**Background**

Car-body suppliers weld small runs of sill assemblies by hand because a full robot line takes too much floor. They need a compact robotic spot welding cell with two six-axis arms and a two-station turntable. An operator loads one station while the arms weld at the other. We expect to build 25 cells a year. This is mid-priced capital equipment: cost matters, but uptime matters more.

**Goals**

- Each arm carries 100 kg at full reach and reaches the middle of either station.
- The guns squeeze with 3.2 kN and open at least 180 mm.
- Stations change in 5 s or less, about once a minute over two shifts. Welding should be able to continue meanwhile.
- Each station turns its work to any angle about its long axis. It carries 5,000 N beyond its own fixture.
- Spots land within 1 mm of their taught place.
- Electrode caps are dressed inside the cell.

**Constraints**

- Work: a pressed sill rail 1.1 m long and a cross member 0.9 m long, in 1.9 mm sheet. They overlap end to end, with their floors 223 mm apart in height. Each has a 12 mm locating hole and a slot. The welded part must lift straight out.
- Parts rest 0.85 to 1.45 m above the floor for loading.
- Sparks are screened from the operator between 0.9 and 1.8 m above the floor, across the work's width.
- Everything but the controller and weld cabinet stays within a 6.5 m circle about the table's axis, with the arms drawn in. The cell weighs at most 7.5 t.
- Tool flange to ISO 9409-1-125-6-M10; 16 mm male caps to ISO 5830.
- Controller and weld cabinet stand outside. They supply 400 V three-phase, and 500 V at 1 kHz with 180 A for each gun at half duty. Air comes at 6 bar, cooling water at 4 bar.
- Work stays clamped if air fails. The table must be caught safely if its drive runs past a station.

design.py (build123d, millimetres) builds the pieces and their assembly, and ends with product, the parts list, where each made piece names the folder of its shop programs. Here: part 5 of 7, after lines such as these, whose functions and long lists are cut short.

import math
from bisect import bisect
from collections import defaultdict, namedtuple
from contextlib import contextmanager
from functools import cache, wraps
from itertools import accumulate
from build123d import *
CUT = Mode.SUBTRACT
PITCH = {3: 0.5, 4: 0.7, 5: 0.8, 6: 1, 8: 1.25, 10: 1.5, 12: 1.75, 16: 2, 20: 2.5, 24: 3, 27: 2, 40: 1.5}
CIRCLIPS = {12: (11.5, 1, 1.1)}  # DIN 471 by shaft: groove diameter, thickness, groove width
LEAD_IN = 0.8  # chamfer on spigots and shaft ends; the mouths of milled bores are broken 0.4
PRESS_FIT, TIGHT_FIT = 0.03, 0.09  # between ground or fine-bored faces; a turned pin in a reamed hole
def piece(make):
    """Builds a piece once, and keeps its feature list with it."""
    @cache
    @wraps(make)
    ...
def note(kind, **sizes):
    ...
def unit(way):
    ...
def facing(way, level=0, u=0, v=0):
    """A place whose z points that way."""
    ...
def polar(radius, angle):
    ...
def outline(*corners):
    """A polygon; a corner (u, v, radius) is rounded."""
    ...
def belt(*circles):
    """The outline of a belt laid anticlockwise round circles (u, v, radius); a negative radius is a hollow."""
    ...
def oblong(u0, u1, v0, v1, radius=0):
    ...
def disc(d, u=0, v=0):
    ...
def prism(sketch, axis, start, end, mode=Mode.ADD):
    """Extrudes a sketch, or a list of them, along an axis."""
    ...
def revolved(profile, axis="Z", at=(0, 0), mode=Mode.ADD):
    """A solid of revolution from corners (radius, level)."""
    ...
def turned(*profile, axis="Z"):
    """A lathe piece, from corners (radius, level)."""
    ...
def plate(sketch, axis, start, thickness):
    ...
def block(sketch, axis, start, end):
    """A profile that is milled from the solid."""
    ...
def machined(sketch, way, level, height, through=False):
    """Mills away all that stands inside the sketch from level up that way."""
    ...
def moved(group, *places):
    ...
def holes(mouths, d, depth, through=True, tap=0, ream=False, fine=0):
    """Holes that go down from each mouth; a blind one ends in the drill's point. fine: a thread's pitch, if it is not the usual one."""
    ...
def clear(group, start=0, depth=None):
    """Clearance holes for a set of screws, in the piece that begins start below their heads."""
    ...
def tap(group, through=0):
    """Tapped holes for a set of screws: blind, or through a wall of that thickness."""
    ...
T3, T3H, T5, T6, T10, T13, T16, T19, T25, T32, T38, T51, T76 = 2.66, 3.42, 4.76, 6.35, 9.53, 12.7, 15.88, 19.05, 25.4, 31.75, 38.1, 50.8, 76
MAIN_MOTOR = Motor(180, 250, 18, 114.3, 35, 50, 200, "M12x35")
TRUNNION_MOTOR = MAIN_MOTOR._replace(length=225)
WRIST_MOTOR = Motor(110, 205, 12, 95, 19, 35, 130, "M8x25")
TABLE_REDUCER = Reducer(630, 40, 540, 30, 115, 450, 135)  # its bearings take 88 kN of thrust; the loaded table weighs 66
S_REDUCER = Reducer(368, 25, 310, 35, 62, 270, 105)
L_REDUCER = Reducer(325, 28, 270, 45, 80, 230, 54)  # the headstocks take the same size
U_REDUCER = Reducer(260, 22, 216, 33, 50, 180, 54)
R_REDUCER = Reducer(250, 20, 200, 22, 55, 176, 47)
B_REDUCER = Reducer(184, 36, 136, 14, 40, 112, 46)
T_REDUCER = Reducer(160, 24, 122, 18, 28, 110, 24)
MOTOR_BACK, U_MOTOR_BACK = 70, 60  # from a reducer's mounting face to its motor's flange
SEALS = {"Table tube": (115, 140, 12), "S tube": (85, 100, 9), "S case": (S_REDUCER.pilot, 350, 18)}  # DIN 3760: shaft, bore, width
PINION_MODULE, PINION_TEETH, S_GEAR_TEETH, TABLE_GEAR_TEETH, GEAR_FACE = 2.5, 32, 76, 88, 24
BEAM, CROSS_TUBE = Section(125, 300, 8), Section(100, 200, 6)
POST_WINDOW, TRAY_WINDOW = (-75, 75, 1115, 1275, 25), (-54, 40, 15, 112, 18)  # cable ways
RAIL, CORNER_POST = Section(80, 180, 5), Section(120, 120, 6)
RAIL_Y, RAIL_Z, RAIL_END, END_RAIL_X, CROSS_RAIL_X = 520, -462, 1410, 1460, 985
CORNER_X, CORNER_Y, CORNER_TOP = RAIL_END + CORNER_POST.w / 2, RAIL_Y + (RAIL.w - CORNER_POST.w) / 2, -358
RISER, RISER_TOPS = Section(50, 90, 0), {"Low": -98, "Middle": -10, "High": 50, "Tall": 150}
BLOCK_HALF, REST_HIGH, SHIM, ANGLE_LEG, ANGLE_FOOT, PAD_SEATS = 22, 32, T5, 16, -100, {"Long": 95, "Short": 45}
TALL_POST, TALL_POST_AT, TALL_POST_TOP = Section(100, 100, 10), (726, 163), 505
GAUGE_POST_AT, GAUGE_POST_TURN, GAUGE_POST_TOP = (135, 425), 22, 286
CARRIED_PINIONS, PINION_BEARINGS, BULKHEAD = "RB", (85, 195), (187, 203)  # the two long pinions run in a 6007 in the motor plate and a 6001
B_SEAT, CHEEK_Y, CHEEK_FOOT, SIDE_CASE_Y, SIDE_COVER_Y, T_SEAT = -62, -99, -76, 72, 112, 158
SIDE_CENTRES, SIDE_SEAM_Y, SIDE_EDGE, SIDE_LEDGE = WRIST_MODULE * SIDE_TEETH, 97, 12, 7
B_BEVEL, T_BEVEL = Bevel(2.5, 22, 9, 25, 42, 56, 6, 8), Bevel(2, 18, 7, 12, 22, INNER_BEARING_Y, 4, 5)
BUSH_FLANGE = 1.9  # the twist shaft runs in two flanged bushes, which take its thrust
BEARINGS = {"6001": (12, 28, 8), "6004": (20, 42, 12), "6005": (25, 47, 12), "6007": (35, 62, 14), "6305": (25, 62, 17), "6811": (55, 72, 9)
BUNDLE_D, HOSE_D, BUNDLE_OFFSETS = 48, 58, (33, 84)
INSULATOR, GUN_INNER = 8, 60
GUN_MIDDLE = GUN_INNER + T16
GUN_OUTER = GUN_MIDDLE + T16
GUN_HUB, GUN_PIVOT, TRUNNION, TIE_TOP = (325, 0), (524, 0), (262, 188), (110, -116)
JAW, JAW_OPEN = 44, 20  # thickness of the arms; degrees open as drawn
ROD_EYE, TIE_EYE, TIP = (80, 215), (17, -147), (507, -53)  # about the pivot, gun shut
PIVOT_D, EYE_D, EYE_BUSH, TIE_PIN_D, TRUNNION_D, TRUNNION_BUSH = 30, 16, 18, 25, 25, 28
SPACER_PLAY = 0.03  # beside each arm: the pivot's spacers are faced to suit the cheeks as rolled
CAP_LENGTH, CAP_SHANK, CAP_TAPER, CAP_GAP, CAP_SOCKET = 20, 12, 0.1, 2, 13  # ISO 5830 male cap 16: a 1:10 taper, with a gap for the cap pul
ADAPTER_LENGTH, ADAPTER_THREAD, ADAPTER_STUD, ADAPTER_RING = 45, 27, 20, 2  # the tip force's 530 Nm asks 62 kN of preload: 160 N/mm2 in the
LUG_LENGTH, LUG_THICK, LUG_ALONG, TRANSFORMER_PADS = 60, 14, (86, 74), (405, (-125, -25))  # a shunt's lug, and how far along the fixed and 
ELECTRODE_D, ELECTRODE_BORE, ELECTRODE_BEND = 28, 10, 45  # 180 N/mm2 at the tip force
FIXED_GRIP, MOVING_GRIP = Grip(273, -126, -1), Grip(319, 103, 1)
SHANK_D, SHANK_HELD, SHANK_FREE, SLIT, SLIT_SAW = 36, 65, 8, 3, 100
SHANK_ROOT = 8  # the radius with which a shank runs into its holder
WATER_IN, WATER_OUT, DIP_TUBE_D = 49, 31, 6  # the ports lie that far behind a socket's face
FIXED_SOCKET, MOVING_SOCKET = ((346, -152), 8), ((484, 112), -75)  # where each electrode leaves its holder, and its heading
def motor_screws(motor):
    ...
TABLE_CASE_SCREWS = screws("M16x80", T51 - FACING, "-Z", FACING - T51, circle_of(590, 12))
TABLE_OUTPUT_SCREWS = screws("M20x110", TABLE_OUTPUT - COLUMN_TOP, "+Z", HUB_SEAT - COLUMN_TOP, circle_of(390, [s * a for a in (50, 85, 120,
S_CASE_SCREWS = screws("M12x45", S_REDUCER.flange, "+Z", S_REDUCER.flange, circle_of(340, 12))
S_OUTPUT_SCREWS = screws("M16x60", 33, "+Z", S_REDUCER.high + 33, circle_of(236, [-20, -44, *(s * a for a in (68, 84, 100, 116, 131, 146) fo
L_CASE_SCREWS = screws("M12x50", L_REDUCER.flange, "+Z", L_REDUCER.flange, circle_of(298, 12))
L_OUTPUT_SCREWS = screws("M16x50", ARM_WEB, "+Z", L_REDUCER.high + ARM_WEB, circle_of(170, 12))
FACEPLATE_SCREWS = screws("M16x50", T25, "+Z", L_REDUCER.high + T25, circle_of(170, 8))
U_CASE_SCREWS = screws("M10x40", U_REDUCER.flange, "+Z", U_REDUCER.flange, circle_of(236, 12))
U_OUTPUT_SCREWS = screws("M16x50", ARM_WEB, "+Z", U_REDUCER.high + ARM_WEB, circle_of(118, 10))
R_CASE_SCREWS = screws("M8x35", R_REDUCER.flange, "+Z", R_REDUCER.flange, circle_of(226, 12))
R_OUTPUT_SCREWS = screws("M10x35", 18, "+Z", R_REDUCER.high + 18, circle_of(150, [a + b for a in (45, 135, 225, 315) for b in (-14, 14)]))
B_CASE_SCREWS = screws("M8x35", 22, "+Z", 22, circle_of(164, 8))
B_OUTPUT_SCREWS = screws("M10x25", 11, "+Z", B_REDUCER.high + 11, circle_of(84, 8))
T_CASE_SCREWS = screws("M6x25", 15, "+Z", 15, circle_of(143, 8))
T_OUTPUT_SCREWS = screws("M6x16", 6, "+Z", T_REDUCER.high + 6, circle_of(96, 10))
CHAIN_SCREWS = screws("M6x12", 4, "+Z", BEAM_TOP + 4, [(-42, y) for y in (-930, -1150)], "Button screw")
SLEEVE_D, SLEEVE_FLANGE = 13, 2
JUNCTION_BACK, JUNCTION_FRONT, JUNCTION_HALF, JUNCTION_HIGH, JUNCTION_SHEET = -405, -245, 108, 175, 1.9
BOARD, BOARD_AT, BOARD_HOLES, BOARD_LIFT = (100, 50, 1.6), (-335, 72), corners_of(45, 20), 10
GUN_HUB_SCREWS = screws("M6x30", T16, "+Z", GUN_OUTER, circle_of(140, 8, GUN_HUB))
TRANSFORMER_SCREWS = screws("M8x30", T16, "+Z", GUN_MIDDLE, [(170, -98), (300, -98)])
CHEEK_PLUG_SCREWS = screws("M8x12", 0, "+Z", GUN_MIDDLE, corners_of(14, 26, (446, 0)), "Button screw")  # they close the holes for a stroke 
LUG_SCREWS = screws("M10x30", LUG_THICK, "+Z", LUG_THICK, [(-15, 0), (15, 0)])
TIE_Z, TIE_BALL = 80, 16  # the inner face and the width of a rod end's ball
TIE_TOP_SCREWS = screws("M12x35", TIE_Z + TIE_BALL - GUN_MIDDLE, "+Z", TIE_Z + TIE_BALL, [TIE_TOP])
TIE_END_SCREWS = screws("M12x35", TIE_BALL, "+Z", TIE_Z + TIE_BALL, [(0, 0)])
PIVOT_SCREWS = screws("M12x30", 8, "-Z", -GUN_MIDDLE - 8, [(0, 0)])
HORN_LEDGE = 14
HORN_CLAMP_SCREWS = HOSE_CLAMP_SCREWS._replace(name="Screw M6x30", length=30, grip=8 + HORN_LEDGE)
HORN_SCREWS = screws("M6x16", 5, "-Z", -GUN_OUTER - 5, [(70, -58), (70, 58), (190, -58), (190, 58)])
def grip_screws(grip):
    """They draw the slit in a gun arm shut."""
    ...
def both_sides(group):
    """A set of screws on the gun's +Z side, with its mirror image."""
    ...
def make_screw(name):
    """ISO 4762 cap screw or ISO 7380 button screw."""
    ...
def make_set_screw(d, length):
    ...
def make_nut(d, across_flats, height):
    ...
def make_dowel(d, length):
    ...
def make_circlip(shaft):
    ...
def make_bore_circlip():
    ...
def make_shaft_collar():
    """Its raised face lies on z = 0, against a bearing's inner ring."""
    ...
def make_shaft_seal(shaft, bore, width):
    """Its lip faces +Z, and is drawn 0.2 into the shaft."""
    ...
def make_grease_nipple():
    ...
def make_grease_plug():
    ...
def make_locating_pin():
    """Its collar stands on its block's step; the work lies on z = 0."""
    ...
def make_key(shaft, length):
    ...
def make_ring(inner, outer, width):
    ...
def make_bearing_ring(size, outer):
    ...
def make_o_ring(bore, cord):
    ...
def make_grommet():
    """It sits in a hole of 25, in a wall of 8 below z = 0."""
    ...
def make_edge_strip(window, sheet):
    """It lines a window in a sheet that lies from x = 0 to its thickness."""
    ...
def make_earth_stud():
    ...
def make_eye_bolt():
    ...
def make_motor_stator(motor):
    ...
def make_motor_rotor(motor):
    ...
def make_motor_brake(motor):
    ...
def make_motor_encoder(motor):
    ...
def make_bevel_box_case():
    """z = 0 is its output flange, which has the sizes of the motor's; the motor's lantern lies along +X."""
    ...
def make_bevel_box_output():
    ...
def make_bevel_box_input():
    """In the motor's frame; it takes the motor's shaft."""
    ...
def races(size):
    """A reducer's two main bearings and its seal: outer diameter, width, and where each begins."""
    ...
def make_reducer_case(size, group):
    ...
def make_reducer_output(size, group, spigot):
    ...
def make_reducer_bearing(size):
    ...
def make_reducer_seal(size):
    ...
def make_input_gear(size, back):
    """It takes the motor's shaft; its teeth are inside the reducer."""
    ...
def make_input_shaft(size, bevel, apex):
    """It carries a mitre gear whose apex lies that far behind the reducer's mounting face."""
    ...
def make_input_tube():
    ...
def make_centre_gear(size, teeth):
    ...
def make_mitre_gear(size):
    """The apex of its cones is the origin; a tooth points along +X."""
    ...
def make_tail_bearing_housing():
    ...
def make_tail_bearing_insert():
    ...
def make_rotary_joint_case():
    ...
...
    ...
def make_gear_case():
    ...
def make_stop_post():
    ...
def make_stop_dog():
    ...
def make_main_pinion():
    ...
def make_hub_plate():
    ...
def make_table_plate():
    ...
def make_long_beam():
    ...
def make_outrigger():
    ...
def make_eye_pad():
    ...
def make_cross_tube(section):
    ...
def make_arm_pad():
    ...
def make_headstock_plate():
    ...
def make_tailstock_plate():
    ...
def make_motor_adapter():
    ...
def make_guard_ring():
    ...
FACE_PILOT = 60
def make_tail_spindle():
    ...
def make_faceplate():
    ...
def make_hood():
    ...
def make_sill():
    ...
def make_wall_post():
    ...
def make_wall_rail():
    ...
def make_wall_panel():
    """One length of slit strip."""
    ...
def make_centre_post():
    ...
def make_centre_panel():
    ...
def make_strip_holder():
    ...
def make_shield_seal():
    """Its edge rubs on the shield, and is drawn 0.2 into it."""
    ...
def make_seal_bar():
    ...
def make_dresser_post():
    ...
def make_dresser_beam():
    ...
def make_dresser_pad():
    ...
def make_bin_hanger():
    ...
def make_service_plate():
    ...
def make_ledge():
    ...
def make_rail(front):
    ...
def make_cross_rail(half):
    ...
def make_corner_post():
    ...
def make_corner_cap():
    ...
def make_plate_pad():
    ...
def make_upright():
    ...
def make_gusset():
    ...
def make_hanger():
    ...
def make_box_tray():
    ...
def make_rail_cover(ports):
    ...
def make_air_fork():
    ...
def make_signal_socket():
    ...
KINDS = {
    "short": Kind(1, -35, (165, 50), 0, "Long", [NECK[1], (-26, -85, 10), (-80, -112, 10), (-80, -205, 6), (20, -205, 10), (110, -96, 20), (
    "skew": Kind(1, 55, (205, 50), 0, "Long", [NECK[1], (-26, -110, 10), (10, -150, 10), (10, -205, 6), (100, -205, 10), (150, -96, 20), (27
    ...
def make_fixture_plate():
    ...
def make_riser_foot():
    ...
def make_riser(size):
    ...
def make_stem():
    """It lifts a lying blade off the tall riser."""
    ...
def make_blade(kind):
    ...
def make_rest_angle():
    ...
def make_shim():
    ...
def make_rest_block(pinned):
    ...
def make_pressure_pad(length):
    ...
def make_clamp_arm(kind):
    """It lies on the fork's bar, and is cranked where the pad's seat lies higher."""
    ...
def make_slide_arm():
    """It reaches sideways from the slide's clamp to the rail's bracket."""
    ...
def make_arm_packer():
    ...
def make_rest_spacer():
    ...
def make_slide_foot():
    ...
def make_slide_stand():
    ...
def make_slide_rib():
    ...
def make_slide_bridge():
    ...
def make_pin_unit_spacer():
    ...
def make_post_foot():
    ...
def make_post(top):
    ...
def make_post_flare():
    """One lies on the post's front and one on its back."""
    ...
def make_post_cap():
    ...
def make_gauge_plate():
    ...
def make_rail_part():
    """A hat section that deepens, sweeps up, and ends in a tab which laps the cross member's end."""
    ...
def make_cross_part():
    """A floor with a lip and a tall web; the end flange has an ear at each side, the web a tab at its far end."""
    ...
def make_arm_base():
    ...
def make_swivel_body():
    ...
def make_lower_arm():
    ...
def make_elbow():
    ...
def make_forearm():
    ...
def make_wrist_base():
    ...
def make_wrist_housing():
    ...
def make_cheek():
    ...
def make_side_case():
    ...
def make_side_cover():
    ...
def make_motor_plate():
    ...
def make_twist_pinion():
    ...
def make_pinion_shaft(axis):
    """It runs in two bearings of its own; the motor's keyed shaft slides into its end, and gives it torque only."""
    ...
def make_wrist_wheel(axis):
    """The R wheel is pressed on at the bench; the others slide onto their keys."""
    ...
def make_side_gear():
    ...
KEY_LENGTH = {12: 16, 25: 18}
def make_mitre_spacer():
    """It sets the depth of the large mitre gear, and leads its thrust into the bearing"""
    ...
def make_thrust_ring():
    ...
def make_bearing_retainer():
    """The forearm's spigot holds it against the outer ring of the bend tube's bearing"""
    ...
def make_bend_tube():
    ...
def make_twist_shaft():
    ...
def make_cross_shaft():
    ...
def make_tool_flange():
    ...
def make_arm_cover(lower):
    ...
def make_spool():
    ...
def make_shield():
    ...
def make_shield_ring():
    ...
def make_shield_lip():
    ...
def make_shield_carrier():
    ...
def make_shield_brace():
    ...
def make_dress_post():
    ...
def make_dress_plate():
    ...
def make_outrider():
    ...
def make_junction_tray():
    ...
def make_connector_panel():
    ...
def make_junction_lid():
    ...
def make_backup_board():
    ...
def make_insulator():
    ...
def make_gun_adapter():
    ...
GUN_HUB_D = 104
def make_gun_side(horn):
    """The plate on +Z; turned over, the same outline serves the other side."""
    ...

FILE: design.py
@piece
def make_gun_cheek():
    """Drawn on +Z; the other one is the same piece, shifted across."""
    shape = belt((*GUN_PIVOT, 50), (440, 105, -45), (*TRUNNION, 44), (200, 60, 25), (190, -30, -28), (*TIE_TOP, 24), (320, -105, 26), (440, -100, -45))
    with BuildPart() as part:
        plate(shape, "Z", GUN_INNER, T16)
        machined(disc(TRUNNION_BUSH, *TRUNNION), "+Z", GUN_INNER, T16, through=True)
        machined(disc(PIVOT_D, *GUN_PIVOT), "+Z", GUN_INNER, T16, through=True)
        holes([Pos(*GUN_HUB, GUN_MIDDLE)], 20, T16, ream=True)
        clear(TRANSFORMER_SCREWS)
        tap(GUN_HUB_SCREWS, T16)
        tap(TIE_TOP_SCREWS, T16)
        tap(CHEEK_PLUG_SCREWS, T16)
    return part.part


@piece
def make_gun_hub():
    stub = 10 + TIGHT_FIT / 2
    with BuildPart() as part:
        turned((0, GUN_INNER + 1), (stub - LEAD_IN, GUN_INNER + 1), (stub, GUN_INNER + 1 + LEAD_IN), (stub, GUN_MIDDLE), (GUN_HUB_D / 2, GUN_MIDDLE), (GUN_HUB_D / 2, GUN_OUTER), (GUN_HUB_D / 2 - 2, GUN_OUTER + 2), (0, GUN_OUTER + 2))
    return part.part


LAP, LAP_RADIUS = 1, 52  # each arm keeps half its thickness round the pivot, less half a thrust washer
FIXED_JAW = [(0, 0, 46), (*TIE_EYE, 32), (FIXED_GRIP.end - 3, -164, 3), (FIXED_GRIP.end - 3, -105, 3), (200, -84, -18), (160, -104, 22), (95, -18, -45)]
MOVING_JAW = [(0, 0, 46), (108, 38, -45), (205, 86, 22), (255, 57, -22), (MOVING_GRIP.end - 3, 82, 3), (MOVING_GRIP.end - 3, 141, 3), (215, 235, -75), (*ROD_EYE, 26)]


def lug_place(boss, eye, side):
    """On an arm's straight back, which runs from its pivot's boss to its eye on that side; x points to the eye."""
    heading = math.degrees(math.atan2(eye[1], eye[0]) + side * math.acos((boss[2] - eye[2]) / math.hypot(*eye[:2])))
    out, along = Vector(*polar(1, heading)), Vector(*polar(1, heading - 90 * side))
    return Plane(out * boss[2] + along * LUG_ALONG[side > 0], x_dir=along, z_dir=out).location


FIXED_LUG, MOVING_LUG = lug_place(*FIXED_JAW[:2], -1), lug_place(MOVING_JAW[0], MOVING_JAW[-1], 1)  # these faces stay bare of paint


def split_clamp(grip):
    """The bore in a gun arm's end that takes a holder's shank, its slit and its screws."""
    machined(disc(SHANK_D, grip.y), "+X", grip.end - SHANK_HELD - 3, SHANK_HELD + 5)
    clear(grip_screws(grip), depth=JAW / 2)
    tap(grip_screws(grip), (JAW - SLIT) / 2)
    saw = SLIT_SAW / 2
    path = [(grip.end + run, grip.y + grip.side * (SHANK_D / 2 - 3 + saw)) for run in (saw + 5, 8 - SHANK_HELD)]
    note("slit", path=path, d=SLIT_SAW, low=-SLIT / 2, width=SLIT)
    prism(belt(*[(*at, saw) for at in path]), "Z", -SLIT / 2, SLIT / 2, CUT)


@piece
def make_fixed_jaw():
    with BuildPart() as part:  # about the pivot
        block(belt(*FIXED_JAW), "Z", -JAW / 2, JAW / 2)
        machined(disc(2 * LAP_RADIUS + 20), "+Z", -LAP, JAW)
        machined(disc(PIVOT_D), "+Z", -JAW / 2, JAW, through=True)
        holes([Pos(*TIE_EYE, JAW / 2)], TIE_PIN_D, JAW, ream=True)
        split_clamp(FIXED_GRIP)
        tap(moved(LUG_SCREWS, FIXED_LUG))
    return part.part


@piece
def make_moving_jaw():
    with BuildPart() as part:  # about the pivot, gun shut
        block(belt(*MOVING_JAW), "Z", -JAW / 2, JAW / 2)
        machined(disc(2 * LAP_RADIUS + 20), "-Z", LAP, JAW)
        machined(disc(PIVOT_D + 4), "-Z", JAW / 2, JAW, through=True)
        holes([Pos(*ROD_EYE, JAW / 2)], EYE_BUSH, JAW, ream=True)
        split_clamp(MOVING_GRIP)
        tap(moved(LUG_SCREWS, MOVING_LUG))
    return part.part


def socket_place(socket):
    (x, y), heading = socket
    return Pos(x, y) * Rot(0, 0, heading) * Rot(0, 90, 0)


def water_port(socket, side):
    """The mouth of a holder's inlet, on +Z, or of its outlet, on -Z."""
    (x, y), heading = socket
    u, v = polar(-(WATER_IN if side > 0 else WATER_OUT), heading)
    return facing("+Z" if side > 0 else "-Z", side * JAW / 2, round(x + u, 1), round(y + v, 1))


def water_elbow(socket, side, toward):
    """An elbow in a port, with its outlet turned toward a point beside the arm."""
    at = water_port(socket, side).position
    return Plane(at, x_dir=Vector(*toward, at.Z) - at, z_dir=(0, 0, side)).location


def socket_face(socket, *across):
    """Corners of the face that an electrode adapter seats on."""
    (x, y), heading = socket
    return [(x + u, y + v) for u, v in (polar(a, heading + 90) for a in across)]


@piece
def make_holder(grip, socket):
    """Water goes in behind the dip tube's seat, down the tube to the cap, and back round it."""
    back, tail, shank = grip.end + SHANK_FREE, grip.end - SHANK_HELD, SHANK_D - 0.04
    low, high = grip.y - SHANK_D / 2 - 2, grip.y + SHANK_D / 2 + 2
    if grip.side < 0:
        corners = [(back, low, 10), (back, -185, 3), *socket_face(socket, -28, 46)]
    else:
        corners = [(372, 80, 3), (378, 116, 10), (440, 112, 10), *socket_face(socket, -26, 26), (496, 175, 6), (back, 178, 4), (back, high, 10)]
    with BuildPart() as part:
        block(outline((tail, low, 2), *corners, (tail, high, 2)), "Z", -JAW / 2, JAW / 2)
        machined(disc(110, grip.y) - disc(shank, grip.y), "-X", back - SHANK_ROOT, SHANK_HELD + 2)
        machined(disc(110, grip.y) - disc(shank + 2 * SHANK_ROOT, grip.y), "-X", back, SHANK_ROOT)
        note("root", way="-X", at=(back, grip.y, 0), d=shank, radius=SHANK_ROOT)
        revolved([(shank / 2, tail), (shank, tail), (shank, back), (shank / 2, back, SHANK_ROOT)], "X", (grip.y, 0), CUT)
        holes([socket_place(socket)], ADAPTER_THREAD, ADAPTER_STUD + 3, False, tap=ADAPTER_THREAD, fine=PITCH[ADAPTER_THREAD])
        holes([socket_place(socket)], DIP_TUBE_D, WATER_IN + 4, False)
        for side in (1, -1):
            holes([water_port(socket, side)], 10, 13, False, tap=10)
        holes([water_port(socket, 1)], 5, JAW / 2, False)
    return part.part


def electrode_path(socket):
    """Start, corner and end of an electrode's centre line; its last leg points at the other tip."""
    (x, y), heading = socket
    way = Vector(*polar(1, heading))
    start, corner = Vector(x, y) + way * 15, Vector(x, y) + way * ((TIP[0] - x) / way.X)
    return start, corner, Vector(TIP[0], TIP[1] + math.copysign(CAP_LENGTH + CAP_GAP, corner.Y - TIP[1]))


@piece
def make_electrode(socket):
    start, corner, end = electrode_path(socket)
    mouth = Plane(end, z_dir=end - corner)
    with BuildPart() as part:
        with BuildLine() as path:
            FilletPolyline(start, corner, end, radius=ELECTRODE_BEND)
        bent = sweep(Plane(start, z_dir=corner - start) * (disc(ELECTRODE_D) - disc(ELECTRODE_BORE)), path.line)
        note("bent", blank=bent)
        for top, bottom, waste in ((CAP_SHANK, CAP_SHANK - CAP_TAPER * CAP_SOCKET, 0), (ELECTRODE_D - 10, ELECTRODE_D, ELECTRODE_D + 2)):  # the cap's socket, and the nose
            note("cone", at=end, top=top, bottom=bottom, depth=CAP_SOCKET, inside=not waste)
            add(mouth * Solid.revolve(Plane.XZ * outline((waste / 2, 0), (top / 2, 0), (bottom / 2, -CAP_SOCKET), (waste / 2, -CAP_SOCKET)), 360, Axis.Z), mode=CUT)
    return part.part


@piece
def make_pivot_pin():
    """The cap seats on its end, so that the screw does not clamp the arms."""
    pin = PIVOT_D / 2 - 0.025
    with BuildPart() as part:
        turned((0, -GUN_MIDDLE), (pin - LEAD_IN, -GUN_MIDDLE), (pin, LEAD_IN - GUN_MIDDLE), (pin, GUN_MIDDLE), (29, GUN_MIDDLE), (29, GUN_MIDDLE + 8), (27, GUN_MIDDLE + 10), (0, GUN_MIDDLE + 10))
        tap(PIVOT_SCREWS)
    return part.part


@piece
def make_sleeve(inner, outer, length):
    with BuildPart() as part:
        turned((inner / 2, 0), (outer / 2 - 0.5, 0), (outer / 2, 0.5), (outer / 2, length - 0.5), (outer / 2 - 0.5, length), (inner / 2, length))
    return part.part


def make_pivot_spacer():
    return make_sleeve(PIVOT_D + 0.1, 52, GUN_INNER - JAW / 2 - SPACER_PLAY)


def make_tie_spacer():
    return make_sleeve(12.5, 30, TIE_Z - GUN_MIDDLE)


@piece
def make_tie_pin():
    half, pin = TIE_Z, (TIE_PIN_D + TIGHT_FIT) / 2
    with BuildPart() as part:
        turned((0, -half), (pin - LEAD_IN, -half), (pin, LEAD_IN - half), (pin, half - LEAD_IN), (pin - LEAD_IN, half), (0, half))
        tap(both_sides(TIE_END_SCREWS))
    return part.part


HORN_CLAMP_PLACE = Pos(5, 0, -GUN_OUTER - 50) * Rot(180, 0, 0)


@piece
def make_horn():
    """It carries the hose clamp, and leads the cables through the side plate's window."""
    face = -GUN_OUTER
    shell = lambda inset: outline((40 + inset, face + inset), (40 + inset, face - 155 + inset), (130, face - 155 + inset, 60), (215 - inset, face - 50, 60), (215 - inset, face + inset))
    with BuildPart() as part:
        prism(oblong(40, 215, -68, 68, 8), "Z", face - 5, face)
        prism(shell(0), "Y", -46, 46)
        prism(oblong(-14, 46, -70, 70, 5), "Z", face - 50, face - 50 + HORN_LEDGE)
        prism(shell(5), "Y", -41, 41, CUT)
        prism(disc(HOSE_D + 10, 0, face - 110), "X", 39, 46, CUT)
        clear(HORN_SCREWS)
        clear(moved(HORN_CLAMP_SCREWS, HORN_CLAMP_PLACE), 8)
    return part.part


# ---------------------------------------------------------------- parts list
FRAME_BLUE, ARM_BLUE, GUN_BLUE, YELLOW = "#2448bd paint", "#4c84e6 paint", "#2468b8 paint", "#e9dc3e paint"
BLACK, WHITE, GREY, COPPER = "#17181c paint", "#e4e6e8 paint", "#8a949c paint", "copper"
S235, S355, IRON, C45, GEAR_STEEL = "mild steel S235", "structural steel S355", "ductile iron", "steel C45", "case-hardening steel 16MnCr5"
ALUMINIUM, ALLOY_STEEL = "aluminium 6061-T6", "alloy steel 42CrMo4"

MADE = {  # name: material, finish, function, its sizes
    "Floor plate": (S235, FRAME_BLUE, make_floor_plate),
    "Column side": (S235, FRAME_BLUE, make_column_side),
    "Column rib": (S235, FRAME_BLUE, make_column_rib),
    "Column top": (S235, FRAME_BLUE, make_column_top),
    "Hatch": (S235, FRAME_BLUE, make_hatch),
    "Drive cover": (S235, FRAME_BLUE, make_hatch, "drive"),
    "Socket plate": (S235, BLACK, make_hatch, "sockets"),
    "Gear case": (S235, FRAME_BLUE, make_gear_case),
    "Stop post": (S355, FRAME_BLUE, make_stop_post),
    "Stop dog": (S355, FRAME_BLUE, make_stop_dog),
    "Main pinion": (GEAR_STEEL, "steel", make_main_pinion),
    "Hub plate": (S235, FRAME_BLUE, make_hub_plate),
    "Table plate": (S235, FRAME_BLUE, make_table_plate),
    "Long beam": (S355, FRAME_BLUE, make_long_beam),
    "Outrigger": (S355, FRAME_BLUE, make_outrigger),
    "Eye pad": (S355, FRAME_BLUE, make_eye_pad),
    "Centre tube": (S355, FRAME_BLUE, make_cross_tube, BEAM),
    "Arm tube": (S355, FRAME_BLUE, make_cross_tube, CROSS_TUBE),
    "Arm pad": (S235, FRAME_BLUE, make_arm_pad),
    "Headstock plate": (S355, FRAME_BLUE, make_headstock_plate),
    "Tailstock plate": (S355, FRAME_BLUE, make_tailstock_plate),
    "Motor adapter": (ALUMINIUM, "aluminium", make_motor_adapter),
    "Guard ring": (S235, "zinc steel", make_guard_ring),
    "Tail spindle": (C45, "blackened steel", make_tail_spindle),
    "Faceplate": (S355, "zinc steel", make_faceplate),
    "Ledge": (S355, "blackened steel", make_ledge),
    "Hood": ("ABS", "#1b1c20 plastic", make_hood),
    "Sill": (S235, FRAME_BLUE, make_sill),
    "Wall post": (S235, FRAME_BLUE, make_wall_post),
    "Wall rail": (S235, FRAME_BLUE, make_wall_rail),
    "Wall panel": (S235, FRAME_BLUE, make_wall_panel),
    "Centre post": (S235, FRAME_BLUE, make_centre_post),
    "Centre panel": (S235, FRAME_BLUE, make_centre_panel),
    "Strip holder": (S235, FRAME_BLUE, make_strip_holder),
    "Shield wiper": ("rubber", "black rubber", make_shield_seal),
    "Wiper bar": (S235, FRAME_BLUE, make_seal_bar),
    "Dresser post": (S235, FRAME_BLUE, make_dresser_post),
    "Dresser beam": (S235, FRAME_BLUE, make_dresser_beam),
    "Dresser pad": (S235, FRAME_BLUE, make_dresser_pad),
    "Bin hanger": (S235, FRAME_BLUE, make_bin_hanger),
    "Service plate": (S235, FRAME_BLUE, make_service_plate),
    "Front rail": (S235, YELLOW, make_rail, True),
    "Back rail": (S235, YELLOW, make_rail, False),
    "End rail": (S235, YELLOW, make_cross_rail, CORNER_Y - CORNER_POST.w / 2),
    "Cross rail": (S235, YELLOW, make_cross_rail, RAIL_Y - RAIL.w / 2),
    "Corner post": (S235, YELLOW, make_corner_post),
    "Corner cap": (S235, YELLOW, make_corner_cap),
    "Plate pad": (S235, YELLOW, make_plate_pad),
    "Upright": (S235, YELLOW, make_upright),
    "Gusset": (S235, YELLOW, make_gusset),
    "Hanger": (S235, YELLOW, make_hanger),
    "Box tray": (S235, YELLOW, make_box_tray),
    "Rail cover": (S235, "zinc steel", make_rail_cover, False),
    "Bulkhead plate": (S235, "zinc steel", make_rail_cover, True),
    "Fixture plate": (ALUMINIUM, "#202226 paint", make_fixture_plate),
    "Riser foot": (ALUMINIUM, "aluminium", make_riser_foot),
    **{f"{size} riser": (ALUMINIUM, "aluminium", make_riser, size) for size in RISER_TOPS},
    **{f"{kind.title()} blade": (S355, "blackened steel", make_blade, kind) for kind in KINDS},
    **{f"{kind.title()} clamp arm": (S355, "blackened steel", make_clamp_arm, kind) for kind in KINDS if KINDS[kind].pivot and kind != "slide"},
    "Slide clamp arm": (S355, "blackened steel", make_slide_arm),
    "Arm packer": (S355, "blackened steel", make_arm_packer),
    "Stem": (S355, "blackened steel", make_stem),
    "Rest angle": (S355, "blackened steel", make_rest_angle),
    "Rest spacer": (S355, "blackened steel", make_rest_spacer),
    "Shim pack": (S235, "zinc steel", make_shim),
    "Slide foot": (S235, GUN_BLUE, make_slide_foot),
    "Slide stand": (S235, GUN_BLUE, make_slide_stand),
    "Slide rib": (S235, GUN_BLUE, make_slide_rib),
    "Slide bridge": (S355, "blackened steel", make_slide_bridge),
    "Pin unit spacer": (S355, "blackened steel", make_pin_unit_spacer),
    "Post foot": (S235, GUN_BLUE, make_post_foot),
    "Tall post": (S235, GUN_BLUE, make_post, TALL_POST_TOP),
    "Gauge post": (S235, GUN_BLUE, make_post, GAUGE_POST_TOP),
    "Post flare": (S235, GUN_BLUE, make_post_flare),
    "Post cap": (S235, GUN_BLUE, make_post_cap),
    "Gauge plate": (S235, GUN_BLUE, make_gauge_plate),
    "Rest block": (ALLOY_STEEL, "blackened steel", make_rest_block, False),
    "Pin block": (ALLOY_STEEL, "blackened steel", make_rest_block, True),
    **{f"{length} pressure pad": (ALLOY_STEEL, "blackened steel", make_pressure_pad, length) for length in PAD_SEATS},
    "Arm base": (IRON, "#3563d2 paint", make_arm_base),
    "Swivel body": (IRON, ARM_BLUE, make_swivel_body),
    "Lower arm": (IRON, ARM_BLUE, make_lower_arm),
    "Elbow": (IRON, ARM_BLUE, make_elbow),
    "Forearm": (IRON, ARM_BLUE, make_forearm),
    "Wrist base": (IRON, ARM_BLUE, make_wrist_base),
    "Wrist housing": (IRON, ARM_BLUE, make_wrist_housing),
    "Wrist cheek": (IRON, ARM_BLUE, make_cheek),
    "Side case": (ALUMINIUM, ARM_BLUE, make_side_case),
    "Side cover": (ALUMINIUM, ARM_BLUE, make_side_cover),
    "Motor plate": (ALUMINIUM, ARM_BLUE, make_motor_plate),
    **{f"{axis} pinion": (GEAR_STEEL, "steel", make_pinion_shaft, axis) for axis in CARRIED_PINIONS},
    "T pinion": (GEAR_STEEL, "steel", make_twist_pinion),
    **{f"{axis} wheel": (GEAR_STEEL, "steel", make_wrist_wheel, axis) for axis in "RBT"},
    "Side gear": (GEAR_STEEL, "steel", make_side_gear),
    "Bend tube": (ALLOY_STEEL, "steel", make_bend_tube),
    "Twist shaft": (ALLOY_STEEL, "steel", make_twist_shaft),
    "Mitre spacer": (C45, "steel", make_mitre_spacer),
    "Bearing retainer": (C45, "steel", make_bearing_retainer),
    "Thrust ring": ("phosphor bronze", "bronze", make_thrust_ring),
    "Cross shaft": (ALLOY_STEEL, "steel", make_cross_shaft),
    "Tool flange": (C45, "zinc steel", make_tool_flange),
    "Shoulder cover": (ALUMINIUM, WHITE, make_arm_cover, True),
    "Elbow cover": (ALUMINIUM, WHITE, make_arm_cover, False),
    "Cable spool": ("acetal (POM)", "#e4e6e8 plastic", make_spool),
    "Shield": (S235, FRAME_BLUE, make_shield),
    "Shield ring": (S235, FRAME_BLUE, make_shield_ring),
    "Shield lip": (S235, FRAME_BLUE, make_shield_lip),
    "Shield carrier": (S235, FRAME_BLUE, make_shield_carrier),
    "Shield brace": (S235, FRAME_BLUE, make_shield_brace),
    "Dress post": (ALUMINIUM, ARM_BLUE, make_dress_post),
    "Dress plate": (S235, BLACK, make_dress_plate),
    "Bundle bracket": (S235, BLACK, make_outrider),
    "Junction tray": (S235, BLACK, make_junction_tray),
    "Connector panel": (S235, BLACK, make_connector_panel),
    "Junction lid": (S235, BLACK, make_junction_lid),
    "Backup board": ("FR4", "green", make_backup_board),
    "Insulating plate": ("phenolic laminate", "#d6b02a plastic", make_insulator),
    "Gun adapter": (ALUMINIUM, GUN_BLUE, make_gun_adapter),
    "Gun side plate": (ALUMINIUM, GUN_BLUE, make_gun_side, False),
    "Gun horn plate": (ALUMINIUM, GUN_BLUE, make_gun_side, True),
    "Gun cheek": (ALUMINIUM, "#66788a paint", make_gun_cheek),
    "Gun hub": (ALUMINIUM, "aluminium", make_gun_hub),
    "Fixed gun arm": ("aluminium 7075-T6", GREY, make_fixed_jaw),
    "Moving gun arm": ("aluminium 7075-T6", GREY, make_moving_jaw),
    # Holders and electrodes are CuCrZr, which the shop lists as copper. The electrodes are bent solution-annealed, then aged to a yield of 380 N/mm2
    "Fixed holder": ("copper", COPPER, make_holder, FIXED_GRIP, FIXED_SOCKET),
    "Moving holder": ("copper", COPPER, make_holder, MOVING_GRIP, MOVING_SOCKET),
    "Fixed electrode": ("copper", COPPER, make_electrode, FIXED_SOCKET),
    "Moving electrode": ("copper", COPPER, make_electrode, MOVING_SOCKET),
    "Pivot pin": (ALLOY_STEEL, "zinc steel", make_pivot_pin),
    "Pivot cap": ("stainless steel 303", "stainless steel", make_sleeve, 13, 58, 8),
    "Pivot spacer": ("phenolic laminate", "#6b5a3a plastic", make_pivot_spacer),
    "Tie spacer": ("stainless steel 303", "stainless steel", make_tie_spacer),
    "Tie pin": (ALLOY_STEEL, "zinc steel", make_tie_pin),
    "Cable horn": ("PA12", "black plastic", make_horn),
}


def motor_parts(name, title, size, kilograms):
    """A servo motor is one bought unit: stator, rotor, brake and encoder."""
    shares = (("stator", make_motor_stator, 0.56), ("rotor", make_motor_rotor, 0.24), ("brake", make_motor_brake, 0.17), ("encoder", make_motor_encoder, 0.03))
    return {f"{name} {part}": (title, "steel" if part == "rotor" else BLACK, kilograms * share, make, size) for part, make, share in shares}


def reducer_parts(name, ratio, size, kilograms, finish, case, output, *drive, spigot=0):
    """A reducer is one bought unit: case, output, two main bearings, lip seal and input."""
    title = f"cycloidal reducer {size.d} mm, {ratio}:1"
    return {f"{name} reducer case": (title, finish, 0.35 * kilograms, make_reducer_case, size, case),
            f"{name} reducer output": (title, "steel", 0.55 * kilograms, make_reducer_output, size, output, spigot),
            f"{name} main bearing": (title, "steel", None, make_reducer_bearing, size),
            f"{name} lip seal": (title, "black rubber", 0.003 * kilograms, make_reducer_seal, size),
            f"{name} reducer input": (title, "steel", None, *drive)}


RATIOS = {"Table": 91, "Trunnion": 193, "S": 53, "L": 193, "U": 135, "R": 51, "B": 51, "T": 51}

RATINGS = {  # at the joint: rated and peak Nm, degrees a second
    "Table": (6000, 15000, 52), "Trunnion": (3850, 7700, 110), "S": (1960, 4900, 140), "L": (5200, 12250, 110), "U": (2300, 5750, 130),
    "R": (721, 1800, 175), "B": (721, 1800, 175), "T": (294, 735, 255)}
# Rated torque is the motor's times the ratio at 85%, or the reducer's where that is less; the amplifiers limit S and U to what their reducers bear.
# At full reach 100 kg asks 4900 Nm of L, and the gun 2000 of U. A cradle on its side asks 2000 Nm of its trunnion, and 3600 with its rated load.
# The bare arm's L goes to -90. In this cell the shield rides on the swivel body behind the lower arm, so the range listed is the controller's soft limit of -55
RANGES = {"S": (-180, 180), "L": (-55, 155), "U": (-90, 90), "R": (-205, 205), "B": (-120, 120), "T": (-180, 180)}
TOGGLE = "pneumatic cylinder 63 mm with toggle clamp head, 6 bar, locks past centre, opens 105 degrees, with fork arm, dowels and position switches"
SLIDE_UNIT = "guided pneumatic cylinder 40 mm, stroke 60, 6 bar, with end lock and position switches"
PIN_CYLINDER = "pneumatic pin cylinder 40 mm, stroke 25, 6 bar, with hardened locating pin 12 and position switches"
DRESSER = "electrode tip dresser 400 V 0.75 kW with chip blow-off valve"
SERVICE_UNIT = "air shut-off valve, filter and regulator G1/2 with gauge and pressure switch 24 V"
BEVEL_BOX = "low-backlash spiral bevel gearbox 1:1, 150 Nm, with motor lantern"
VALVE_BOX = "valve terminal with fieldbus I/O, 24 V 2 A, in a steel enclosure 300 x 500 x 175"
ACTUATOR = "servo gun actuator 1.5 kW 400 V, roller screw, brake and encoder, 8 kN"
BOUGHT = {  # name: what is ordered, finish, kilograms, function, its sizes
    **motor_parts("Main motor", "AC servo motor 4.4 kW 400 V, 28.4 Nm, 24 V brake, absolute encoder", MAIN_MOTOR, 23),
    **motor_parts("Shoulder motor", "AC servo motor 5 kW 400 V, 31.8 Nm, 4000 rpm, 24 V brake, absolute encoder", MAIN_MOTOR, 25),
    **motor_parts("Trunnion motor", "AC servo motor 3.7 kW 400 V, 23.5 Nm, 4000 rpm, 24 V brake, absolute encoder", TRUNNION_MOTOR, 21),
    **motor_parts("Wrist motor", "AC servo motor 1.3 kW 400 V, 8.3 Nm, 4500 rpm, 24 V brake, absolute encoder", WRIST_MOTOR, 8),
    **reducer_parts("Table", RATIOS["Table"], TABLE_REDUCER, 220, "blackened steel", TABLE_CASE_SCREWS, TABLE_OUTPUT_SCREWS, make_centre_gear, TABLE_REDUCER, TABLE_GEAR_TEETH),
    **reducer_parts("Trunnion", RATIOS["Trunnion"], L_REDUCER, 57, "blackened steel", L_CASE_SCREWS, FACEPLATE_SCREWS, make_input_gear, L_REDUCER, MOTOR_BACK, spigot=FACE_PILOT),
    **reducer_parts("S", RATIOS["S"], S_REDUCER, 55, "steel", S_CASE_SCREWS, S_OUTPUT_SCREWS, make_centre_gear, S_REDUCER, S_GEAR_TEETH),
    **reducer_parts("L", RATIOS["L"], L_REDUCER, 57, ARM_BLUE, L_CASE_SCREWS, L_OUTPUT_SCREWS, make_input_gear, L_REDUCER, MOTOR_BACK),
    **reducer_parts("U", RATIOS["U"], U_REDUCER, 26, ARM_BLUE, U_CASE_SCREWS, U_OUTPUT_SCREWS, make_input_gear, U_REDUCER, U_MOTOR_BACK),
    **reducer_parts("R", RATIOS["R"], R_REDUCER, 17, ARM_BLUE, R_CASE_SCREWS, R_OUTPUT_SCREWS, make_input_tube),
    **reducer_parts("B", RATIOS["B"], B_REDUCER, 9, ARM_BLUE, B_CASE_SCREWS, B_OUTPUT_SCREWS, make_input_shaft, B_REDUCER, B_BEVEL, -B_SEAT),
    **reducer_parts("T", RATIOS["T"], T_REDUCER, 5, ARM_BLUE, T_CASE_SCREWS, T_OUTPUT_SCREWS, make_input_shaft, T_REDUCER, T_BEVEL, T_SEAT - SIDE_CENTRES),
    "Bevel gearbox case": (BEVEL_BOX, "#1c348c paint", 30, make_bevel_box_case),
    "Bevel gearbox output": (BEVEL_BOX, "steel", 4, make_bevel_box_output),
    "Bevel gearbox input": (BEVEL_BOX, "steel", 5, make_bevel_box_input),
    "Large mitre gear": ("hardened mitre gear m2.5 z22, bore 25, with keyway and tapped hub", "steel", 0.25, make_mitre_gear, B_BEVEL),
    "Small mitre gear": ("hardened mitre gear m2 z18, bore 12, with keyway and tapped hub", "steel", 0.06, make_mitre_gear, T_BEVEL),
    **{f"Bearing {size} {ring}": (f"BEARING {size}" if size <= "6005" else f"ball bearing {size}", "steel", None, make_bearing_ring, size, ring == "outer") for size in BEARINGS for ring in ("inner", "outer")},
    **{f"{name} seal": ("rubber shaft seal DIN 3760 {} x {} x {}, NBR".format(*size), "black rubber", size[0] * size[2] / 9000, make_shaft_seal, *size) for name, size in SEALS.items()},
    **{f"Circlip {shaft}": (f"circlip DIN 471 {shaft} x {size[1]}", "blackened steel", None, make_circlip, shaft) for shaft, size in CIRCLIPS.items()},
    "Circlip 42": ("circlip DIN 472 42 x 1.75", "blackened steel", None, make_bore_circlip),
    "Shaft collar": ("slit clamping collar 25 x 45 x 16", "blackened steel", 0.12, make_shaft_collar),
    "Grease nipple": ("grease nipple DIN 71412 A M10 x 1", "zinc steel", 0.007, make_grease_nipple),
    "Grease plug": ("taper plug DIN 906 M10 x 1", "zinc steel", 0.004, make_grease_plug),
    "Locating pin": ("hardened bullet-nose locating pin 12 with collar, shank 8", "steel", 0.03, make_locating_pin),
    "Earth brush": ("spring-loaded earth brush 400 A, copper-graphite 20 x 40", "aluminium", 0.7, make_earth_brush),
    "Dump valve": ("two-channel safety exhaust valve G1/2, 24 V, monitored, with soft start and silencer", GREY, 2, make_dump_valve),
    "Air fork": ("twin push-in bulkhead fitting M12 x 1, two passages for 6 mm tubes", "black plastic", 0.02, make_air_fork),
    "Signal socket": ("panel socket M12, A-coded, with screw cap", "zinc steel", 0.02, make_signal_socket),
    "Grommet": ("rubber grommet for a hole of 25, wall 8, bore 18", "black rubber", 0.004, make_grommet),
    "Post edge strip": ("rubber edge protector for 5 mm sheet", "black rubber", 0.02, make_edge_strip, POST_WINDOW, T5),
    "Tray edge strip": ("rubber edge protector for 2 mm sheet", "black rubber", 0.01, make_edge_strip, TRAY_WINDOW, JUNCTION_SHEET),
    "Earth stud": ("earth screw M8 x 12 with toothed washer and cable lug for 35 mm2", "zinc steel", 0.04, make_earth_stud),
    "Shaft bush": ("sintered bronze flanged bush 12 x 16 x 17", "bronze", 0.015, make_flanged_bush, 12.03, 16 + PRESS_FIT, 15, 22, BUSH_FLANGE),
    "Tube bush": ("sintered bronze bush 25 x 30 x 20", "bronze", 0.03, make_ring, 25.05, 30, 20),
    **{f"Set screw M{size.screw}": (f"ISO4026 M{size.screw}x{size.screw_length}", "blackened steel", None, make_set_screw, size.screw, size.screw_length) for size in (B_BEVEL, T_BEVEL)},
    "Key 4": ("parallel key DIN 6885 A 4 x 4 x 16", "steel", 0.002, make_key, 12, KEY_LENGTH[12]),
    "Key 8": ("parallel key DIN 6885 A 8 x 5 x 18", "steel", 0.005, make_key, 25, KEY_LENGTH[25]),
    "Nut M6": ("ISO4032 M6", "zinc steel", None, make_nut, 6, 10, 5.2),
    "Dowel 10": ("ISO2338 10x40", "steel", None, make_dowel, 10, 40),
    "Dowel 16": ("ISO2338 16x70", "steel", None, make_dowel, 16, 70),
    **{f"Dowel {d}x{length}": (f"ISO2338 {d}x{length}", "steel", None, make_dowel, d, length) for d, length in ((6, 24), (8, 30), (12, 40), (16, 40))},
    "Eye bolt": ("eye bolt DIN 580 M16", "zinc steel", 0.28, make_eye_bolt),
    "Tail bearing housing": ("self-aligning flange bearing unit, bore 70", "blackened steel", 9, make_tail_bearing_housing),
    "Tail bearing insert": ("self-aligning flange bearing unit, bore 70", "steel", 2.4, make_tail_bearing_insert),
    "Rotary joint case": ("rotary joint, 2 air lines and 12 slip rings 24 V 2 A", "aluminium", 4, make_rotary_joint_case),
    "Rotary joint rotor": ("rotary joint, 2 air lines and 12 slip rings 24 V 2 A", "steel", 2, make_rotary_joint_rotor),
    "Position switch": ("photoelectric position switch unit 24 V, range 20 mm", "aluminium", 1.8, make_position_switch),
    "Stop buffer": ("hydraulic safety shock absorber M64, stroke 100, 12 kJ, with square flange and side-load adapter", "blackened steel", 5, make_buffer),
    "Supply socket": ("keyed bulkhead socket M40, 600 V 150 A", "aluminium", 0.2, make_socket),
    "Hose coupling": ("bulkhead quick coupling M40, self-closing, for 12 mm hose, 16 bar", "brass", 0.3, make_hose_coupling),
    "Arm socket": ("keyed bulkhead socket M40 with its plug, 600 V 150 A", "aluminium", 0.3, make_arm_socket),
    "Arm plug": ("keyed bulkhead socket M40 with its plug, 600 V 150 A", "black plastic", 0.2, make_arm_plug),
    "Water valve": ("bulkhead quick coupling M40 with ball valve, for 12 mm hose, 16 bar", "brass", 0.6, make_water_valve),
    "Socket nut": ("lock nut M40 x 1.5", "brass", None, make_socket_nut),
    "Rail workpiece": ("pressed sill rail, the user's part", "zinc steel", None, make_rail_part),
    "Cross workpiece": ("pressed cross member, the user's part", "zinc steel", None, make_cross_part),
    "Tip dresser": (DRESSER, "aluminium", 8, make_dresser),
    "Dresser motor": (DRESSER, "#b4b8bd paint", 10, make_dresser_motor),
    "Dresser grille": (DRESSER, "#232a44 plastic", 0.1, make_dresser_grille),
    "Dresser bracket": (DRESSER, BLACK, 4.5, make_dresser_bracket),
    "Dresser guide": (DRESSER, "steel", 0.3, make_dresser_guide),
    "Dresser sensor": (DRESSER, "#a9c4c4 paint", 0.4, make_dresser_sensor),
    "Dresser nozzle": (DRESSER, "stainless steel", 0.4, make_dresser_nozzle),
    "Chip bin": ("Euro box 300 x 200 x 120 with wall fixing holes", "#8a919c plastic", 0.6, make_chip_bin),
    "Air service unit": (SERVICE_UNIT, "#6f7886 paint", 1.2, make_service_unit),
    "Filter bowl": (SERVICE_UNIT, "aluminium", 0.2, make_filter_bowl),
    "Air gauge": (SERVICE_UNIT, WHITE, 0.1, make_service_gauge),
    "Pressure switch": (SERVICE_UNIT, "black plastic", 0.1, make_pressure_switch),
    "Valve box": (VALVE_BOX, WHITE, 5.5, make_valve_box),
    "Valve box lid": (VALVE_BOX, WHITE, 2.2, make_valve_box_lid),
    "Valve box lock": (VALVE_BOX, BLACK, 0.05, make_valve_box_lock),
    "Valve terminal": (VALVE_BOX, "aluminium", 2.5, make_valve_terminal),
    "Clamp head": (TOGGLE, "#dcdad0 paint", 2.9, make_toggle_head, 1),
    "Left clamp head": (TOGGLE, "#dcdad0 paint", 2.9, make_toggle_head, -1),
    "Clamp cylinder": (TOGGLE, GUN_BLUE, 0.9, make_toggle_cylinder),
    "Clamp shaft": (TOGGLE, "#5c5d60 paint", 1.3, make_toggle_shaft, 1),
    "Straight clamp shaft": (TOGGLE, "#5c5d60 paint", 1.3, make_toggle_shaft, -1),
    "Slide cylinder": (SLIDE_UNIT, "aluminium", 3.2, make_slide_body),
    "Slide yoke": (SLIDE_UNIT, "steel", 2.1, make_slide_yoke),
    "Pin cylinder head": (PIN_CYLINDER, "#dcdad0 paint", 0.5, make_pin_unit_head),
    "Pin cylinder barrel": (PIN_CYLINDER, GUN_BLUE, 0.1, make_pin_unit_barrel),
    "Pin cylinder rod": (PIN_CYLINDER, "steel", 0.1, make_pin_unit_rod),
    "Chain eye": ("end eye of a keeper chain, for M6", "zinc steel", 0.005, make_ring, 6.4, 14, CHAIN_SCREWS.grip),
    "Conduit holder": ("conduit holder with foot, for 45 mm corrugated conduit", "black plastic", 0.15, make_conduit_holder),
    "Twin clamp": ("twin cable clamp 2 x 50", "aluminium", 0.35, make_twin_clamp),
    "Hose retractor": ("dress pack spring retractor for 58 mm hose", "#2b2b2d plastic", 3.5, make_retractor),
    "Hose clamp": ("dress pack clamp with ball sleeve, 58 mm hose", "black plastic", 0.3, make_hose_clamp),
    "Hose sleeve": ("dress pack clamp with ball sleeve, 58 mm hose", "#d8322a plastic", 0.15, make_hose_sleeve),
    "Lid pillar": ("hexagon spacer M6 x 173, male and female", "zinc steel", 0.1, make_pillar, 6, 10, JUNCTION_HIGH - JUNCTION_SHEET),
    "Board pillar": ("hexagon spacer M3 x 10, male and female", "brass", 0.002, make_pillar, 3, 5.5, BOARD_LIFT),
    "Weld transformer": ("medium-frequency weld transformer 90 kVA 500 V, water-cooled, with thermostat", "#d9d6c8 paint", 25, make_transformer),
    "Water manifold": ("medium-frequency weld transformer 90 kVA 500 V, water-cooled, with thermostat", "brass", 1, make_manifold),
    "Actuator body": (ACTUATOR, "#9a93a3 paint", 9, make_actuator_body),
    "Actuator encoder": (ACTUATOR, BLACK, 1, make_actuator_cap),
    "Actuator rod": (ACTUATOR, "stainless steel", 1.8, make_actuator_rod),
    "Tie rod": ("link rod with two rod ends M12", "zinc steel", 0.8, make_tie_rod),
    "Pivot bush": ("insulating plain bush 30 x 34 x 21", "#c9b98a plastic", 0.01, make_ring, PIVOT_D + 0.02, PIVOT_D + 4, JAW / 2 - LAP),
    "Thrust washer": ("insulating thrust washer 30 x 70 x 2", "#c9b98a plastic", 0.01, make_ring, PIVOT_D + 0.1, 70, 2 * LAP - 0.1),
    "Electrode adapter": ("electrode clamp M27 x 2, CuCrZr, with collet and clamp nut, for 28 mm", "stainless steel", 0.6, make_electrode_adapter),
    "Adapter O-ring": (f"ORING {ADAPTER_THREAD}x{ADAPTER_RING}", "black rubber", None, make_o_ring, ADAPTER_THREAD, ADAPTER_RING),
    "Shunt lug": ("silver-plated end lug of a flexible copper shunt 460 mm2, two holes for M10", COPPER, 0.3, make_shunt_lug),
    "Trunnion bush": ("PTFE-lined steel flanged bush 25 x 28 x 18", "stainless steel", 0.04, make_flanged_bush, TRUNNION_D, TRUNNION_BUSH, 15, 44, 3),
    "Water elbow": ("push-in swivel elbow M10 for 8 mm tube, with sealing ring", "brass", 0.02, make_water_elbow),
    "Eye bush": ("insulating flanged bush 16 x 18 x 22", "#c9b98a plastic", 0.003, make_flanged_bush, EYE_D + 0.05, EYE_BUSH, 21, 26, 1),
    "Insulating sleeve": ("glass-epoxy flanged sleeve 10 x 13 x 20", "#c9b98a plastic", 0.003, make_flanged_bush, 10.1, SLEEVE_D - 0.1, 18, 20, SLEEVE_FLANGE),
    "Electrode cap": ("electrode cap ISO 5830 16 x 20 CuCrZr, male, taper 1:10", COPPER, 0.04, make_electrode_cap),
}
STANDARDS = {"Screw": "ISO4762", "Button": "ISO7380"}


def shape_of(name):
    if name in MADE:
        return MADE[name][2](*MADE[name][3:])
    return BOUGHT[name][3](*BOUGHT[name][4:]) if name in BOUGHT else make_screw(name)


def entry_of(name):
    """A piece's entry in the product's list."""
    if name in MADE:
        return {"folder": name.lower().replace(" ", "_"), "material": MADE[name][0], "finish": MADE[name][1]}
    if name not in BOUGHT:
        return {"bought": f"{STANDARDS[name.split()[0]]} {name.split()[-1]}", "finish": "zinc steel"}
    title, finish, kilograms = BOUGHT[name][:3]
    entry, threads = {"bought": title, "finish": finish} | ({"prop": True} if name.endswith("workpiece") else {}) | ({"material": "rubber"} if title.startswith("rubber") else {}), []
    if BOUGHT[name][3] is make_circlip:
        entry["flexible"] = True
    for f in shape_of(name).features:
        if f["kind"] == "stud":
            threads.append({"male": True, "d": f["d"], "pitch": f.get("pitch", PITCH[f["d"]]), "from": [0, 0, 0], "to": [0, 0, -f["length"]]})
        if f["kind"] == "hole" and f["tap"]:
            threads.append({"male": False, "d": f["d"], "pitch": f["pitch"], "from": listed(f["at"]), "to": listed(f["at"] + f["along"] * f["depth"])})
    return entry | ({"grams": round(1000 * kilograms)} if kilograms else {}) | ({"threads": threads} if threads else {})


def listed(vector):
    return [round(v, 9) + 0.0 for v in vector]


# ---------------------------------------------------------------- assembly
PLACES, BODIES = defaultdict(list), defaultdict(list)
JOINS, JOINTS, COUPLES, DRIVES, LOOPS, STOPS, TOOLS, CABLES, BENDS, CARRIES = [], [], [], [], [], [], [], [], [], []
WORK, LOADS, FLOWS = [], [], []
ORDER, CLEAR_AWAY = [[]], 2500
Gear = namedtuple("Gear", "link copy joint teeth")


class Link:
    """A frame on a moving body: pieces are put, and points and ways given, in its coordinates."""

    def __init__(self, body, place=Location()):
        self.body, self.place = body, place

    @property
    def carrier(self):
        return next(joint["on"] for joint in JOINTS if joint["moves"] == self.body)

    def __mul__(self, place):
        return Link(self.body, self.place * place)

    def point(self, *at):
        return (self.place * Pos(*at)).position

    def way(self, way):
        return self.point(*unit(way)) - self.point(0, 0, 0)

    def add(self, name, at=Location()):
        PLACES[name].append(self.place * at)
        BODIES[self.body].append(f"{name}-{len(PLACES[name])}")
        return BODIES[self.body][-1]

    def step(self, copies, way, travel=250):
        """The copies come in from that way, or along a path of moves, listed from their place outward."""
        if isinstance(way, list):
            ORDER[-1].append({"put": copies, "path": [listed(self.way(move) * Vector(move).length) for move in way]})
        else:
            ORDER[-1].append({"put": copies, "from": listed(self.way(way)), "travel": travel})

    def put(self, name, way, at=Location(), travel=250, **joins):
        copy = self.add(name, at)
        self.step([copy], way, travel)
        join(copy, **joins)
        return copy

    def screw(self, group, aside=None, lift=0, run=CLEAR_AWAY):
        """Where the straight way is blocked, the screws come from aside: a way, or "Y" or "Z" for each from its own side."""
        by_way = defaultdict(list)
        for seat in group.seats:
            side = "+-"[seat.position.dot(unit(aside)) < 0] + aside if aside in ("Y", "Z") else aside
            by_way[tuple(listed(Plane(seat).z_dir)), side].append(self.add(group.name, seat))
        for (way, side), copies in by_way.items():
            out = lift or group.length + 2
            self.step(copies, [Vector(way) * out, unit(side) * run] if side else way, out)

    def dowel(self, group, into):
        """Dowels are driven into their seats, before what lies on them."""
        copies = [self.add(group.name, seat * Pos(0, 0, -group.sunk)) for seat in group.seats]
        self.step(copies, tuple(Plane(group.seats[0]).z_dir), group.length + 5)
        for copy in copies:
            join(copy, press=into)

    def grease(self, ports):
        for name, port in zip(("Grease nipple", "Grease plug"), ports):
            (self * port).put(name, "+Z", travel=10)

    def circlip(self, shaft, face, on, way, travel):
        """It is opened, slid along the shaft from that way, and snaps into its groove."""
        level, side = face
        self.put(f"Circlip {shaft}", way, Pos(0, 0, min(level, level + side * CIRCLIPS[shaft][1])), travel, snap=on)

    def hinge(self, name, axis="Z", at=Location(), turned_by=Location(), kind="hinge", **words):
        """A new body on a joint through the origin of at."""
        there = self * at
        JOINTS.append({"name": name, "type": kind, "on": self.body, "moves": name, "at": listed(there.point(0, 0, 0)), "axis": listed(there.way(axis)), **words})
        return Link(name, there.place * turned_by)

    def on(self, *at, way=None):
        """A cable's point."""
        return [self.body, listed(self.point(*at))] + ([listed(self.way(way))] if way else [])


def join(copy, **joins):
    for how, others in joins.items():
        JOINS.extend([copy, other, how] for other in ([others] if isinstance(others, str) else others))


@contextmanager
def group(name, link, way, travel=400):
    """What is put within is built aside, and then comes in as one."""
    ORDER.append([])
    yield
    steps = ORDER.pop()
    ORDER[-1].append({"group": name, "steps": steps})
    link.step([f"@{name}"], way, travel)


def in_mesh(gear, link, teeth, contact):
    """How far a gear on the Z of link is turned so that a gap faces gear's tooth at contact, and its turns for one of gear's."""
    here, there = [(side.place.inverse() * Pos(contact)).position for side in (gear.link, link)]
    sense = math.copysign(1, gear.link.way((-here.Y, here.X, 0)).dot(link.way((-there.Y, there.X, 0))))
    part = math.degrees(math.atan2(here.Y, here.X)) * gear.teeth / 360
    return Rot(0, 0, math.degrees(math.atan2(there.Y, there.X)) + (0.5 - sense * part) * 360 / teeth), sense * gear.teeth / teeth


def spur_contact(gear, link, teeth):
    """Where the pitch circles of two gears on parallel axes touch."""
    other = (gear.link.place.inverse() * link.place).position
    return gear.link.point(other.X * gear.teeth / (gear.teeth + teeth), other.Y * gear.teeth / (gear.teeth + teeth), 0)


def mitre_contact(a, b, size):
    return a.point(0, 0, 0) + (a.way("Z") + b.way("Z")) * (size.module * size.teeth / 2)


def couple(follower, copy, gear, ratio):
    COUPLES.append({"follows": follower, "drive": gear.joint, "ratio": round(ratio, 6), "between": [copy, gear.copy]})


def fit_reducer(name, case, output, input_link, joint):
    """Puts a reducer: its case and its output each lie in the frame of the link that they are screwed to."""
    size = BOUGHT[f"{name} reducer case"][4]
    _, _, starts, seal = races(size)
    copies = [case.add(f"{name} reducer case"), output.add(f"{name} reducer output"), input_link.add(f"{name} reducer input"),
              *[case.add(f"{name} main bearing", Pos(0, 0, z)) for z in starts], case.add(f"{name} lip seal", Pos(0, 0, seal))]
    COUPLES.append({"follows": input_link.body, "drive": joint, "ratio": RATIOS[name], "between": [copies[2], copies[0 if input_link.carrier == output.body else 1]], "unit": True})
    case.step(copies, "+Z")
    return copies[2], copies[1]


def fit_motor(name, flange, rotor, joint, ratings, way="-Z", pinion=None, aside=(), **words):
    """Puts a motor, with its pinion if it has one, and lists its drive."""
    def motor():
        copies = [flange.add(f"{name} stator"), rotor.add(f"{name} rotor"), flange.add(f"{name} brake"), flange.add(f"{name} encoder")]
        flange.step(copies, way, 150)
        DRIVES.append({"joint": joint, "by": copies[:2], "rated": ratings[0], "peak": ratings[1], "speed": ratings[2], "brake": True, **words})
        return copies[1]
    if pinion:  # it is drawn onto the key by the thread in the shaft's end, so that the motor's bearings take no blow
        with group(f"{joint} motor", flange, way, 150):
            last = rotor.put(pinion, "+Z", press=motor())
    else:
        last = motor()
    flange.screw(motor_screws(BOUGHT[f"{name} stator"][4]), *aside)
    return last


def geared_rotor(flange, gear, teeth, joint):
    """A motor's rotor, turned so that its pinion meshes, and its turns for one of gear's."""
    return meshed(f"{joint} rotor", flange, gear, teeth, spur_contact(gear, flange, teeth))


def fit_geared_motor(name, flange, gear, pinion, teeth, joint, ratings, **words):
    rotor, ratio = geared_rotor(flange, gear, teeth, joint)
    couple(rotor.body, fit_motor(name, flange, rotor, joint, ratings, pinion=pinion, **words), gear, ratio)


def fit_bearing(size, inner, outer, way, level, shaft=None, housing=None):
    # Bearings are sealed (2RS). The side case's seat is k5, and dowels and the gun's bushes have their maker's oversize: these are drawn at size
    rings = [inner.add(f"Bearing {size} inner", Pos(0, 0, level)), outer.add(f"Bearing {size} outer", Pos(0, 0, level))]
    outer.step(rings, way, 120)
    for ring, seat in zip(rings, (shaft, housing)):
        join(ring, press=seat or [])
    return rings
